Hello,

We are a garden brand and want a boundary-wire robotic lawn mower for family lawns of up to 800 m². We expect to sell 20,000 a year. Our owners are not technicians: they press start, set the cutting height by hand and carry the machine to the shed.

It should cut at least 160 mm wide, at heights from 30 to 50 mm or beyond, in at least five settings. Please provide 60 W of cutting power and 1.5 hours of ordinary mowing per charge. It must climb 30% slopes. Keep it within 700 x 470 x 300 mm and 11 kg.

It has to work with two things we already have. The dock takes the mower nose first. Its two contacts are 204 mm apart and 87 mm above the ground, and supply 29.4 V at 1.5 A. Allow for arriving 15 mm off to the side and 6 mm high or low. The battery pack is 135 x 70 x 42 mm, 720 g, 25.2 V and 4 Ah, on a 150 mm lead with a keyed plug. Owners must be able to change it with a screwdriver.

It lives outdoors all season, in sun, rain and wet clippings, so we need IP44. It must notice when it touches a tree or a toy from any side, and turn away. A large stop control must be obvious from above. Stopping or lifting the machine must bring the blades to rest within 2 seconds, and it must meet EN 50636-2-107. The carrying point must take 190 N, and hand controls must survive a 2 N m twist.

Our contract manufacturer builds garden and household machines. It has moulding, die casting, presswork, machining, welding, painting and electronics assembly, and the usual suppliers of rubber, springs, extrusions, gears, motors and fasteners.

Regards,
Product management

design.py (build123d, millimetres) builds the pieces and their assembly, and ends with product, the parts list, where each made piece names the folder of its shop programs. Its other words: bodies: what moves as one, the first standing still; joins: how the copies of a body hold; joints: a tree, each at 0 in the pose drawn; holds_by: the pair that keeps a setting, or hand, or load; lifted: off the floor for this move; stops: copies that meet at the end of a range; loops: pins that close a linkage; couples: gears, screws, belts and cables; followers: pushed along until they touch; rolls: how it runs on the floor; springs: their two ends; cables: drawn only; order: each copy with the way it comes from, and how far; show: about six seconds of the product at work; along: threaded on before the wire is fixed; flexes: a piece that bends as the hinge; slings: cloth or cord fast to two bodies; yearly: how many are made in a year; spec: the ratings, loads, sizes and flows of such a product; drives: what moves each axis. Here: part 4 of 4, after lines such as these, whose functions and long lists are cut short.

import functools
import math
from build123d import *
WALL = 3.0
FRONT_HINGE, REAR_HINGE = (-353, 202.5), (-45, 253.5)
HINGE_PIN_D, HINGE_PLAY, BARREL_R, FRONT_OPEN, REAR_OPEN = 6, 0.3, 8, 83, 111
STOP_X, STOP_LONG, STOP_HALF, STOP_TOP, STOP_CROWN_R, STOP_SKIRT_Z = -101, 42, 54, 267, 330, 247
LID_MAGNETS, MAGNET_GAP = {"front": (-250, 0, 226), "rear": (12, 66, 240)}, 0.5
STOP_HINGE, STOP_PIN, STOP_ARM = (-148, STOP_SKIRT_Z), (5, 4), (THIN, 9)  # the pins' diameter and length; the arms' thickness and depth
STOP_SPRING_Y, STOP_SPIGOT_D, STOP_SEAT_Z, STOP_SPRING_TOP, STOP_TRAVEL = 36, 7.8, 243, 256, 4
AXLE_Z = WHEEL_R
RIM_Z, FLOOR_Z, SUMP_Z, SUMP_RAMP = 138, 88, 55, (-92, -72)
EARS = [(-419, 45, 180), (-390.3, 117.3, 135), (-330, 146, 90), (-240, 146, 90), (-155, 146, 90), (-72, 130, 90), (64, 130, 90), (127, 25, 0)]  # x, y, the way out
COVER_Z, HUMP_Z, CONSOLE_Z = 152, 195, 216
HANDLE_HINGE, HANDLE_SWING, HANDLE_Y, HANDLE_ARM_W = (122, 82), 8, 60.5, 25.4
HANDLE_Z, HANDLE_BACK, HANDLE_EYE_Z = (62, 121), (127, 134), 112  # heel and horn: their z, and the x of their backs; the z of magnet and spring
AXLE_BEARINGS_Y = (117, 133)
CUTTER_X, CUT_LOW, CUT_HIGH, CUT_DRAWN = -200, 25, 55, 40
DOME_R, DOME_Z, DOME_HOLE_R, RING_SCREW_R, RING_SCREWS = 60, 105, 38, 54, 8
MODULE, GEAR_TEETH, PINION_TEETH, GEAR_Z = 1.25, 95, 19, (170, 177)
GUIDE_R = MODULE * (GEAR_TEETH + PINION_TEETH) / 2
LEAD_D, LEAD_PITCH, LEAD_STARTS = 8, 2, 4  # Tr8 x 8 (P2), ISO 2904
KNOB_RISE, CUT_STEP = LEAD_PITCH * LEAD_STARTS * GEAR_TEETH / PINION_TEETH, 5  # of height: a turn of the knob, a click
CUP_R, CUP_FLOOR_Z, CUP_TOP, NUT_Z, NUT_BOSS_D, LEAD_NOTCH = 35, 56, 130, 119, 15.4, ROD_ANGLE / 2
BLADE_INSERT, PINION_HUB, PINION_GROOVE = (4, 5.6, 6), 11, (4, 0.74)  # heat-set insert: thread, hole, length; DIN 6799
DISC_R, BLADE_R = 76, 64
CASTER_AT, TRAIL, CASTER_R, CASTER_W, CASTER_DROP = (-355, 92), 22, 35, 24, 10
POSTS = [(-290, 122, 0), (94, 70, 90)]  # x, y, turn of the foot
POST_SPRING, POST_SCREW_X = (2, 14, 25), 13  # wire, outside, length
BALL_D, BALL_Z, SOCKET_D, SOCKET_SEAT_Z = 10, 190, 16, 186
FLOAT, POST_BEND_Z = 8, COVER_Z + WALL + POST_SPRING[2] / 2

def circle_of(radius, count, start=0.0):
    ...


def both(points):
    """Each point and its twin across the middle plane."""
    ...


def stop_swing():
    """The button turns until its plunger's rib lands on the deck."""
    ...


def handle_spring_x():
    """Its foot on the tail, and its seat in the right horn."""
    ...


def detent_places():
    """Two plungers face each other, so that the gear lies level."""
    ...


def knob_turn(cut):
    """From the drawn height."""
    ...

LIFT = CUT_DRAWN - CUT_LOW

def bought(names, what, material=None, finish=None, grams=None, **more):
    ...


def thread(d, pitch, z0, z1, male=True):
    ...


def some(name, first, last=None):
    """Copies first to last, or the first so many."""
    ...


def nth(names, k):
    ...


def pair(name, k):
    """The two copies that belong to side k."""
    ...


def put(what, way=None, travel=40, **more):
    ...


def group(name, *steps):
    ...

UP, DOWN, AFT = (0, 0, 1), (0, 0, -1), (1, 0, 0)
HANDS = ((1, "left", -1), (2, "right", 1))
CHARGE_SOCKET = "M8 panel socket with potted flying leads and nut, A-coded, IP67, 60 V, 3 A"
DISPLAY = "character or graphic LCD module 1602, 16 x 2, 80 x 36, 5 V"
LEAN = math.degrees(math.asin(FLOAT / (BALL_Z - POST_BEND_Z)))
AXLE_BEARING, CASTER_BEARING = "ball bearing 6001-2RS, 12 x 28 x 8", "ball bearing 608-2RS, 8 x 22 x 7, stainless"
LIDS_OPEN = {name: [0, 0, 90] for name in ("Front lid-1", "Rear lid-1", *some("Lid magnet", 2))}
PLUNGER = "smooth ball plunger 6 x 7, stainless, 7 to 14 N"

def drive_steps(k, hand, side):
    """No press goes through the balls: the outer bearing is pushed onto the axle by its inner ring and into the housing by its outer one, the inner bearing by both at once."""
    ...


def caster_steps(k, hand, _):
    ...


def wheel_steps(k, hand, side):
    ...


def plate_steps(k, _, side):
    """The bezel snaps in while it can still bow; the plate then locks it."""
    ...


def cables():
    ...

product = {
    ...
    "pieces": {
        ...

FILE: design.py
        # The pack's lead, 150 long, ends in a keyed plug for the socket in the bay's pocket; lead and plug are drawn as one cable
        **bought("Battery", "Li-ion battery pack 7S2P 18650, 25.2 V (28 V class) 4 Ah, with protection board and thermistor", "PVC", "#2a62b8 plastic", 720),
        **bought("Battery socket", "snap-in panel socket, 3 poles, 4.2 pitch, keyed and latching, 9 A", "pa6", "white plastic", 3),
        **bought("Display board", DISPLAY, "glass-filled epoxy board", "green", 8.8), **bought("Display bezel", DISPLAY, "mild steel", "black", 8.0),
        **bought("Display screen", DISPLAY, "glass and acrylic light guide", "blue, lit", 15.2), **bought("Display chips", DISPLAY, "epoxy", "black", 0.9),
        **bought("Keypad", "membrane keypad, 8 keys, with display window and 8-way 1.0 flat tail, self-adhesive", "PET", "#55585c plastic", 9),
        # Switch, vent and charge socket come with a gasket under their rims, drawn as part of the rim
        **bought("Main switch", "round rocker switch, hole 20, on-off, 10 A 250 V, sealed", "pa6", "black plastic", 6),
        **bought("Vent", "membrane vent plug for a 12 mm hole, IP67", "pa6", "black plastic", 2),
        **bought("Charge socket", CHARGE_SOCKET, "brass, nickel plated", "nickel", 5.6, threads=thread(10, 0.75, 0, 8) + thread(8, 1, 1, 8, False)),
        **bought("Socket nut", CHARGE_SOCKET, "brass, nickel plated", "nickel", 1, threads=thread(10, 0.75, 0, 2.5, False)),
        **bought("Charge plug", "M8 angled plug, moulded on its leads, A-coded, IP67, 60 V, 3 A", "pa66", "black plastic", 6, threads=thread(8, 1, 0, 6.5)),
        **bought("Axle bearing outer", AXLE_BEARING, "bearing steel 100Cr6", "steel", 15), **bought("Axle bearing inner", AXLE_BEARING, "bearing steel 100Cr6", "steel", 7),
        **bought("Caster bearing outer", CASTER_BEARING, "stainless steel 420", "steel", 9), **bought("Caster bearing inner", CASTER_BEARING, "stainless steel 420", "steel", 3),
        **bought("Axle seal", "rotary shaft seal 16 x 30 x 7, type A, nbr", "rubber", "black rubber", 7.8),
        **bought("Cutter seal", "rotary shaft seal 10 x 22 x 7, type A, nbr", "rubber", "black rubber", 4.6),
        **bought("Guide bush", "flanged plain bush 8 x 10 x 7.5, flange 15, plastic", "filled pa6 with solid lubricant", "dark grey plastic", 0.45),
        **bought("Lead nut", "flanged lead screw nut Tr8 x 8, four starts, brass", "brass", "brass", 14),
        **bought("Hub key", "parallel key DIN6885 A 2 x 2 x 14, steel C45", "steel C45", "bright steel", 0.4),
        **bought("Axle circlip", "shaft circlip DIN 471 12 x 1, groove 11.5 x 1.1", "spring steel", "blackened spring steel", 0.5, flexible=True),
        **bought("Stem clip", "DIN6799 8", finish="stainless steel"), **bought("Pin clip, Handle clip", "DIN6799 7", finish="stainless steel"),
        **bought("Pinion clip", "DIN6799 4"), **bought("Guide rod", "ISO2338 8x80"),
        **bought("Caster shim", "shim ring DIN 988 8 x 14 x 1, stainless", "stainless steel 304", "stainless steel", 0.8),
        **bought("Gear washer, Hub washer", "large washer ISO 7093 M4, stainless", "stainless steel 304", "stainless steel", 0.8),
        **bought("Detent body", PLUNGER, "stainless steel 303", "stainless steel", 1), **bought("Detent ball", PLUNGER, "hardened steel", "hardened steel", 0.2),
        **bought("Knob seal", "ORING 16x2"),
        # A sensor's magnet has its north pole toward the board; lid and deck magnets face each other with unlike poles.
        **bought("Lift magnet, Stop magnet, Handle magnet, Bump magnet, Lid magnet, Deck magnet", "MAGNET 6x3"),
        **bought("Wheel washer", "ISO7089 M8"), **bought("Wheel nut", "ISO7040 M8"),
        **bought("Blade insert", "heat-set insert M4 x 6, brass, 6.3 over the knurl, for a 5.6 hole", "brass", "brass", 0.7, threads=thread(4, 0.7, 0, -BLADE_INSERT[2], False)),
        **bought("Blade washer", "ISO7089 M4", finish="stainless steel"),
        # These, and the blade screws, carry a locking patch on the thread
        **bought("Gearmotor screw, Disc screw", "ISO7045 M4x8"), **bought("Blade motor screw, Hub screw", "ISO7045 M4x10"),
        **bought("Motor washer", "bonded sealing washer M4, 4.3 x 9 x 1, stainless with EPDM face", "stainless steel 304", "stainless steel", 0.3),
        **bought("Cover screw, Housing screw, Tower screw, Gear screw, Ring screw, Shield screw, Holder screw, Deck screw, Foot screw", "TAPPING 4.2x13"),
        **bought("Board screw, Plate screw, Knob screw, Trim screw, Nut screw", "TAPPING 2.9x9.5"), **bought("Display screw", "TAPPING 2.2x6.5"), **bought("Hatch screw", "TAPPING 4.2x16"),
    },
    "bodies": {
        "chassis": ["Tub-1"],
        **{f"{hand} wheel": nth("Axle, Axle circlip, Gearmotor output, Wheel, Tyre, Wheel cover, Wheel washer, Wheel nut", k) + pair("Axle bearing inner", k) for k, hand, _ in HANDS},
        **{f"{hand} fork": nth("Caster fork, Caster stem, Stem clip, Lift magnet, Caster pin, Pin clip", k) + pair("Caster shim", k) + pair("Caster bearing inner", k) for k, hand, _ in HANDS},
        **{f"{hand} roller": [f"Caster wheel-{k}", *pair("Caster bearing outer", k)] for k, hand, _ in HANDS},
        "carrier": [*nth("Motor carrier, Lead nut, Blade motor stator, Cutter seal, Blade shield, Bellows", 1), *some("Guide bush", 4), *some("Motor washer", 4), *some("Blade motor screw", 4),
                    *some("Shield screw", 4), *some("Nut screw", 2)],
        "disc": [*nth("Blade motor rotor, Disc hub, Hub key, Hub washer, Hub screw, Blade disc", 1), *some("Disc screw", 3), *some("Blade insert", 3), *some("Blade washer", 3), *some("Blade screw", 3)],
        **{f"blade {k}": [f"Blade-{k}"] for k in (1, 2, 3)},
        "knob": nth("Height knob, Knob coupling, Knob screw, Height gear", 1),
        "screw": nth("Lead screw, Pinion, Pinion clip", 1),
        **{f"ball {k}": [f"Detent ball-{k}"] for k in (1, 2)},
        "front lid": ["Front lid-1", "Lid magnet-1"],
        "rear lid": ["Rear lid-1", "Lid magnet-2"],
        "button": ["Stop button-1", "Stop magnet-1"],
        "handle": ["Handle-1", "Handle magnet-1"],
        "shell": ["Shell-1", *some("Bump magnet", 3), *some("Bezel", 2), *some("Charging plate", 2), *some("Post socket", 4)],
        **{f"post {k}": [f"Post ball-{k}"] for k in (1, 2, 3, 4)},
    },
    "joins": [
        ["Main switch-1", "Chassis cover-1", "snap"], ["Vent-1", "Chassis cover-1", "snap"], ["Battery socket-1", "Tub-1", "snap"], ["Keypad-1", "Chassis cover-1", "glue"],
        *([name, "Tub-1", "glue"] for name in (*some("Battery pad", 2), "Hatch gasket-1")), *([name, "Tower-1", "press"] for name in some("Detent body", 2)),
        ["Cutter seal-1", "Motor carrier-1", "press"], ["Stop magnet-1", "Stop button-1", "glue"], ["Handle magnet-1", "Handle-1", "press"],
        *([name, "Motor carrier-1", "press"] for name in some("Guide bush", 4)), *([name, "Shell-1", "press"] for name in some("Post socket", 4) + some("Bump magnet", 3)),
        # The knurled inserts are pressed in hot
        *([name, "Blade disc-1", "press"] for name in some("Blade insert", 3)),
        *([*nth("Post spring, Post foot", k), "press"] for k in (1, 2, 3, 4)),
        *([*nth("Post spring, Post ball", k), "press"] for k in (1, 2, 3, 4)),
        *([*nth(names, k), how] for k in (1, 2) for names, how in (("Tyre, Wheel", "overmould"), ("Wheel cover, Wheel", "snap"), ("Axle seal, Axle housing", "press"), ("Charging plate, Bezel", "glue"),
                                                                  ("Caster stem, Caster fork", "press"), ("Lift magnet, Caster stem", "glue"))),
        ["Lid magnet-1", "Front lid-1", "glue"], ["Lid magnet-2", "Rear lid-1", "glue"], *([name, "Deck-1", "glue"] for name in some("Deck magnet", 2)),
        *([name, "Shell-1", "snap"] for name in some("Bezel", 2)),
        *([ring, f"{seat}-{k}", "press"] for k in (1, 2) for name, seat in (("Axle bearing outer", "Axle housing"), ("Axle bearing inner", "Axle"), ("Caster bearing outer", "Caster wheel"))
          for ring in pair(name, k)),
    ],
    "joints": [
        *({"name": f"{hand} wheel", "type": "hinge", "on": "chassis", "moves": f"{hand} wheel", "at": [0, side * AXLE_BEARINGS_Y[1], AXLE_Z], "axis": [0, -1, 0]} for _, hand, side in HANDS),
        *({"name": f"{hand} caster", "type": "turn-slide", "on": "chassis", "moves": f"{hand} fork", "at": [CASTER_AT[0], side * CASTER_AT[1], FLOOR_Z], "axis": [0, 0, 1],
           "range": {"slide": [-CASTER_DROP, 0]}, "holds_by": "load", "lifted": True} for _, hand, side in HANDS),
        *({"name": f"{hand} caster wheel", "type": "hinge", "on": f"{hand} fork", "moves": f"{hand} roller", "at": [CASTER_AT[0] + TRAIL, side * CASTER_AT[1], CASTER_R], "axis": [0, -1, 0]}
          for _, hand, side in HANDS),
        # Three quarters of a turn run through all heights, and the detents hold each step. The gear is laid in at the lowest cut, with its first key over the first tick's place.
        {"name": "height knob", "type": "hinge", "on": "chassis", "moves": "knob", "at": [CUTTER_X, 0, GEAR_Z[0]], "axis": [0, 0, 1],
         "range": [knob_turn(CUT_LOW), knob_turn(CUT_HIGH)], "holds_by": ["Detent ball-1", "Height gear-1"]},
        {"name": "lead screw", "type": "hinge", "on": "chassis", "moves": "screw", "at": [CUTTER_X + GUIDE_R, 0, GEAR_Z[0]], "axis": [0, 0, 1]},
        {"name": "cutting height", "type": "slide", "on": "chassis", "moves": "carrier", "at": [CUTTER_X, 0, CUP_TOP], "axis": [0, 0, 1], "range": [CUT_LOW - CUT_DRAWN, CUT_HIGH - CUT_DRAWN]},
        *({"name": f"detent {k}", "type": "slide", "on": "chassis", "moves": f"ball {k}", "at": [CUTTER_X + x, y, GEAR_Z[0]], "axis": [0, 0, 1], "range": [-1, 0]}
          for k, (x, y) in enumerate(detent_places(), 1)),
        {"name": "blade disc", "type": "hinge", "on": "carrier", "moves": "disc", "at": [CUTTER_X, 0, CUP_FLOOR_Z + LIFT], "axis": [0, 0, 1]},
        *({"name": f"blade {k + 1}", "type": "hinge", "on": "disc", "moves": f"blade {k + 1}", "at": [CUTTER_X + x, y, CUT_DRAWN], "axis": [0, 0, 1], "holds_by": "load"}
          for k, (x, y) in enumerate(circle_of(BLADE_R, 3))),
        # A pair of magnets holds each lid shut, and its weight holds it open
        {"name": "front lid", "type": "hinge", "on": "chassis", "moves": "front lid", "at": [FRONT_HINGE[0], 0, FRONT_HINGE[1]], "axis": [0, -1, 0], "range": [0, FRONT_OPEN], "holds_by": "hand"},
        {"name": "rear lid", "type": "hinge", "on": "chassis", "moves": "rear lid", "at": [REAR_HINGE[0], 0, REAR_HINGE[1]], "axis": [0, -1, 0], "range": [0, REAR_OPEN], "holds_by": "hand"},
        {"name": "stop button", "type": "hinge", "on": "chassis", "moves": "button", "at": [STOP_HINGE[0], 0, STOP_HINGE[1]], "axis": [0, 1, 0], "range": [0, stop_swing()]},
        {"name": "handle", "type": "hinge", "on": "chassis", "moves": "handle", "at": [HANDLE_HINGE[0], 0, HANDLE_HINGE[1]], "axis": [0, -1, 0], "range": [0, HANDLE_SWING]},
        # The posts bend every way, and the shell floats as far sideways and swings between its buffers; only the way fore and aft is listed
        *({"name": f"post {k}" if k > 1 else "shell float", "type": "hinge", "on": "chassis", "moves": f"post {k}", "at": [x, y, POST_BEND_Z], "axis": [0, 1, 0], "range": [-LEAN, LEAN],
           "flexes": f"Post spring-{k}"} for k, (x, y, _) in enumerate(both(POSTS), 1)),
        {"name": "shell socket", "type": "ball", "on": "post 1", "moves": "shell", "at": [*both(POSTS)[0][:2], BALL_Z], "axis": [0, 0, 1], "range": [-25, 25]},
    ],
    "loops": [{"between": [f"post {k}", "shell"], "type": "ball", "at": [x, y, BALL_Z], "axis": [0, 1, 0]} for k, (x, y, _) in enumerate(both(POSTS), 1) if k > 1],
    "stops": [
        {"joint": "cutting height", "at": CUT_LOW - CUT_DRAWN, "between": ["Motor carrier-1", "Tub-1"]}, {"joint": "cutting height", "at": CUT_HIGH - CUT_DRAWN, "between": ["Lead nut-1", "Tower-1"]},
        {"joint": "stop button", "at": 0, "between": ["Stop button-1", "Button surround-1"]}, {"joint": "stop button", "at": stop_swing(), "between": ["Stop button-1", "Deck-1"]},
        *({"joint": "handle", "at": at, "between": ["Handle-1", "Tub-1"]} for at in (0, HANDLE_SWING)),
        {"joint": "front lid", "at": 0, "between": ["Front lid-1", "Deck-1"]}, {"joint": "rear lid", "at": 0, "between": ["Rear lid-1", "Deck-1"]},
        {"joint": "front lid", "at": FRONT_OPEN, "between": ["Front lid-1", "Deck-1"]},
        *({"joint": "shell float", "at": at, "between": ["Shell-1", "Chassis cover-1"]} for at in (-LEAN, LEAN)),
        *({"joint": f"{hand} caster.slide", "at": 0, "between": nth("Caster fork, Caster holder", k)} for k, hand, _ in HANDS),
        *({"joint": f"{hand} caster.slide", "at": -CASTER_DROP, "between": nth("Stem clip, Caster holder", k)} for k, hand, _ in HANDS),
    ],
    "couples": [{"follows": "lead screw", "drive": "height knob", "ratio": -GEAR_TEETH / PINION_TEETH, "between": ["Pinion-1", "Height gear-1"]},
                {"follows": "cutting height", "drive": "lead screw", "ratio": -LEAD_PITCH * LEAD_STARTS / 360, "starts": LEAD_STARTS, "between": ["Lead nut-1", "Lead screw-1"]}],
    "followers": [{"joint": f"detent {k}", "between": [f"Detent ball-{k}", "Height gear-1"], "toward": 1} for k in (1, 2)],
    "springs": [
        *({"copy": f"Stop spring-{k}", "from": ["chassis", [STOP_X, side * STOP_SPRING_Y, STOP_SEAT_Z]], "to": ["button", [STOP_X, side * STOP_SPRING_Y, STOP_SPRING_TOP]]} for k, _, side in HANDS),
        {"copy": "Handle spring-1", "from": ["chassis", [handle_spring_x()[0], HANDLE_Y, HANDLE_EYE_Z]], "to": ["handle", [handle_spring_x()[1], HANDLE_Y, HANDLE_EYE_Z]]},
        *({"copy": f"Post spring-{k}", "from": ["chassis", [x, y, COVER_Z + WALL]], "to": [f"post {k}", [x, y, COVER_Z + WALL + POST_SPRING[2]]]} for k, (x, y, _) in enumerate(both(POSTS), 1)),
    ],
    "slings": [["Bellows-1", "chassis", "carrier"]],  # rubber folds, clamped at both ends, that never come taut
    "drives": [*({"joint": f"{hand} wheel", "by": nth("Gearmotor case, Gearmotor output", k), "rated": 2.5, "peak": 5, "speed": 210} for k, hand, _ in HANDS),
               {"joint": "blade disc", "by": ["Blade motor stator-1", "Blade motor rotor-1"], "rated": 0.2, "peak": 0.5, "speed": 18000}],
    "rolls": {"along": [-1, 0, 0], "wheels": [[f"{hand} {joint}", f"{name}-{k}"] for joint, name in (("wheel", "Tyre"), ("caster wheel", "Caster wheel")) for k, hand, _ in HANDS]},
    # Rails: the battery gives 25.2 V (29.4 full), 10 A fused, through the main switch to the main board, which makes 12 V for the gates, 5 V, and 3.3 V for the radio, 0.5 A each,
    # and from the 5 V another 3.3 V at 0.2 A for controller and sensors.
    # Wheel motors: a three-phase bridge each on the main board, 0.9 A rated and 2 A peak; their Hall encoders take 5 V by the same eight-core lead.
    # Blade motor: the third bridge, 3.2 A rated and 8 A peak, by ten cores with its thermistor; the controller derates it from 90 C, and the stop chain trips at 110 C.
    # Its lead lies free from the cup to the plug, and its arch takes up the travel. All three motors brake by shorting their windings.
    # Stop button, handle, two casters and three bump magnets: a two-channel Hall board each, 3.3 V, four cores. One channel goes to the controller. By the other, the button,
    # a lifted handle or two hanging casters clear a latch, which cuts the controller off the bridges and shorts all windings until the start key is pressed.
    # Wire sensor board: 3.3 V, a shielded four-core lead. Display: 5 V, twelve cores. Keypad: its own flat tail, in a ZIF socket.
    # Charging plates: 29.4 V, 1.5 A from the dock, by two leads with sleeved push-on terminals to a sealed plug under the nose, which frees the shell.
    # The charge goes through a switch on the board, which is open below 0 and above 45 C in the pack, to the battery's side of the main switch.
    # The leads to the cover have slack enough to be plugged with it held open, and no two plugs of different use are alike. Plugs on the boards' leads are not drawn
    "cables": cables(),
    "order": [
        put("Tub-1"), put("Charge socket-1", UP, 60), put("Socket nut-1", DOWN), put([*some("Battery pad", 2), "Battery socket-1"], DOWN, 95),
        *(step for hand in HANDS for step in drive_steps(*hand)),
        put(some("Guide rod", 2), UP, 60),
        group("carrier", put("Motor carrier-1"), put(["Guide bush-1", "Guide bush-3"], UP), put(["Guide bush-2", "Guide bush-4"], DOWN), put("Lead nut-1", DOWN, 20), put(some("Nut screw", 2), DOWN),
              put(["Blade motor stator-1", "Blade motor rotor-1"], UP, 110), put(some("Motor washer", 4), DOWN), put(some("Blade motor screw", 4), DOWN), put("Cutter seal-1", DOWN), put("Lead screw-1", UP, 60, lead=LEAD_PITCH * LEAD_STARTS, at=[CUTTER_X + GUIDE_R, 0, 0])),
        put("@carrier", UP, 130),
        group("tower", put("Tower-1"), *(put(nth("Detent body, Detent ball", k), UP) for k in (1, 2))), put("@tower", UP, 90), put(some("Tower screw", 4), UP, 80),
        put("Height gear-1", UP), put("Gear washer-1", UP), put("Gear screw-1", UP), put("Pinion-1", UP), put("Pinion clip-1", (-1, 0, 0), 15), put("Knob coupling-1", UP),
        put("Bellows-1", DOWN, 70), put("Clamp ring-1", DOWN, 70), put(some("Ring screw", RING_SCREWS), DOWN),
        put("Hub key-1", AFT, 10), put("Disc hub-1", DOWN), put("Hub washer-1", DOWN), put("Hub screw-1", DOWN),
        put("Blade shield-1", DOWN), put(some("Shield screw", 4), DOWN),
        group("disc", put("Blade disc-1"), *(put(some(name, 3), DOWN) for name in ("Blade insert", "Blade washer", "Blade", "Blade screw"))), put("@disc", DOWN), put(some("Disc screw", 3), DOWN),
        *(step for hand in HANDS for step in caster_steps(*hand)),
        put(["Main board-1", "Wire sensor board-1", *some("Hall board", 2), "Hall board-7"], UP, 60), put(some("Board screw", 10), UP, 60), put("Cover seal-1", UP),
        group("cover", put("Chassis cover-1"), put(["Main switch-1", "Vent-1", "Keypad-1", *some("Post foot", 4)], UP), put(some("Foot screw", 8), UP), put(some("Post spring", 4), UP),
              put(some("Post ball", 4), UP), put(nth("Display board, Display bezel, Display screen, Display chips", 1), DOWN, 80), put(some("Hall board", 3, 6), DOWN, 90),
              put(some("Display screw", 4) + some("Board screw", 11, 18), DOWN, 90)),
        put("@cover", UP, 120), put(some("Cover screw", 2 * len(EARS)), UP), put("Knob seal-1", UP, 50),
        group("deck", put("Deck-1"), put(some("Deck magnet", 2), UP),
              *(group(f"{end} lid", put(f"{end.title()} lid-1"), put(f"Lid magnet-{k}", DOWN)) for k, end in enumerate(LID_MAGNETS, 1)), put("@front lid", UP, 50), put("@rear lid", UP),
              put(some("Stop spring", 2), UP), group("button", put("Stop button-1"), put("Stop magnet-1", DOWN)), put("@button", UP, 50),
              put(["Front cap-1", "Button surround-1"], UP), put(some("Trim screw", 7), DOWN)),
        put("@deck", UP, 90),
        *(put(what, UP, travel, aside=LIDS_OPEN) for what, travel in ((some("Deck screw", 6), 70), ("Height knob-1", 20), ("Knob screw-1", 20))),
        group("handle", put("Handle-1"), put(["Handle magnet-1", "Handle spring-1"], (-1, 0, 0), 20)), put("@handle", AFT),
        *(step for k, _, side in HANDS for step in (put(f"Handle pin-{k}", (0, side, 0), 45), put(f"Handle clip-{k}", DOWN, 20))),
        put("Hatch gasket-1", DOWN), put("Battery-1", DOWN, 60), put("Battery hatch-1", DOWN), put(some("Hatch screw", 4), DOWN),
        *(step for hand in HANDS for step in wheel_steps(*hand)),
        group("shell", put("Shell-1"), put(some("Post socket", 4) + some("Bump magnet", 3), DOWN), *(step for hand in HANDS for step in plate_steps(*hand))),
        put("@shell", UP, 240), put("Charge plug-1", DOWN),
    ],
    "show": [{"move": {"front lid": 70, "rear lid": 70}, "seconds": 0.8}, {"move": {"height knob": knob_turn(CUT_HIGH)}, "seconds": 0.5}, {"move": {"height knob": knob_turn(CUT_LOW + CUT_STEP)}, "seconds": 0.7},
             {"move": {"front lid": 0, "rear lid": 0}, "seconds": 0.7},
             {"move": {"roll": 600, "blade disc": 3600}, "seconds": 2, "steady": True}, {"move": {"shell float": LEAN}, "seconds": 0.2},
             {"move": {"shell float": 0, "roll": 400, "blade disc": 5400, "left caster.turn": 180, "right caster.turn": 180}, "seconds": 1}, {"move": {"stop button": stop_swing()}, "seconds": 0.3}],
    "spec": {"grams": 9400, "size": [637, 418, 267], "volts": 25.2, "watts": 60, "ip": 44, "run_hours": 1.5,
             "loads": [{"on": "Handle-1", "newtons": 190, "way": list(UP)}, {"joint": "height knob", "newton_metres": 2}, {"joint": "left wheel", "newton_metres": 5}]},
}
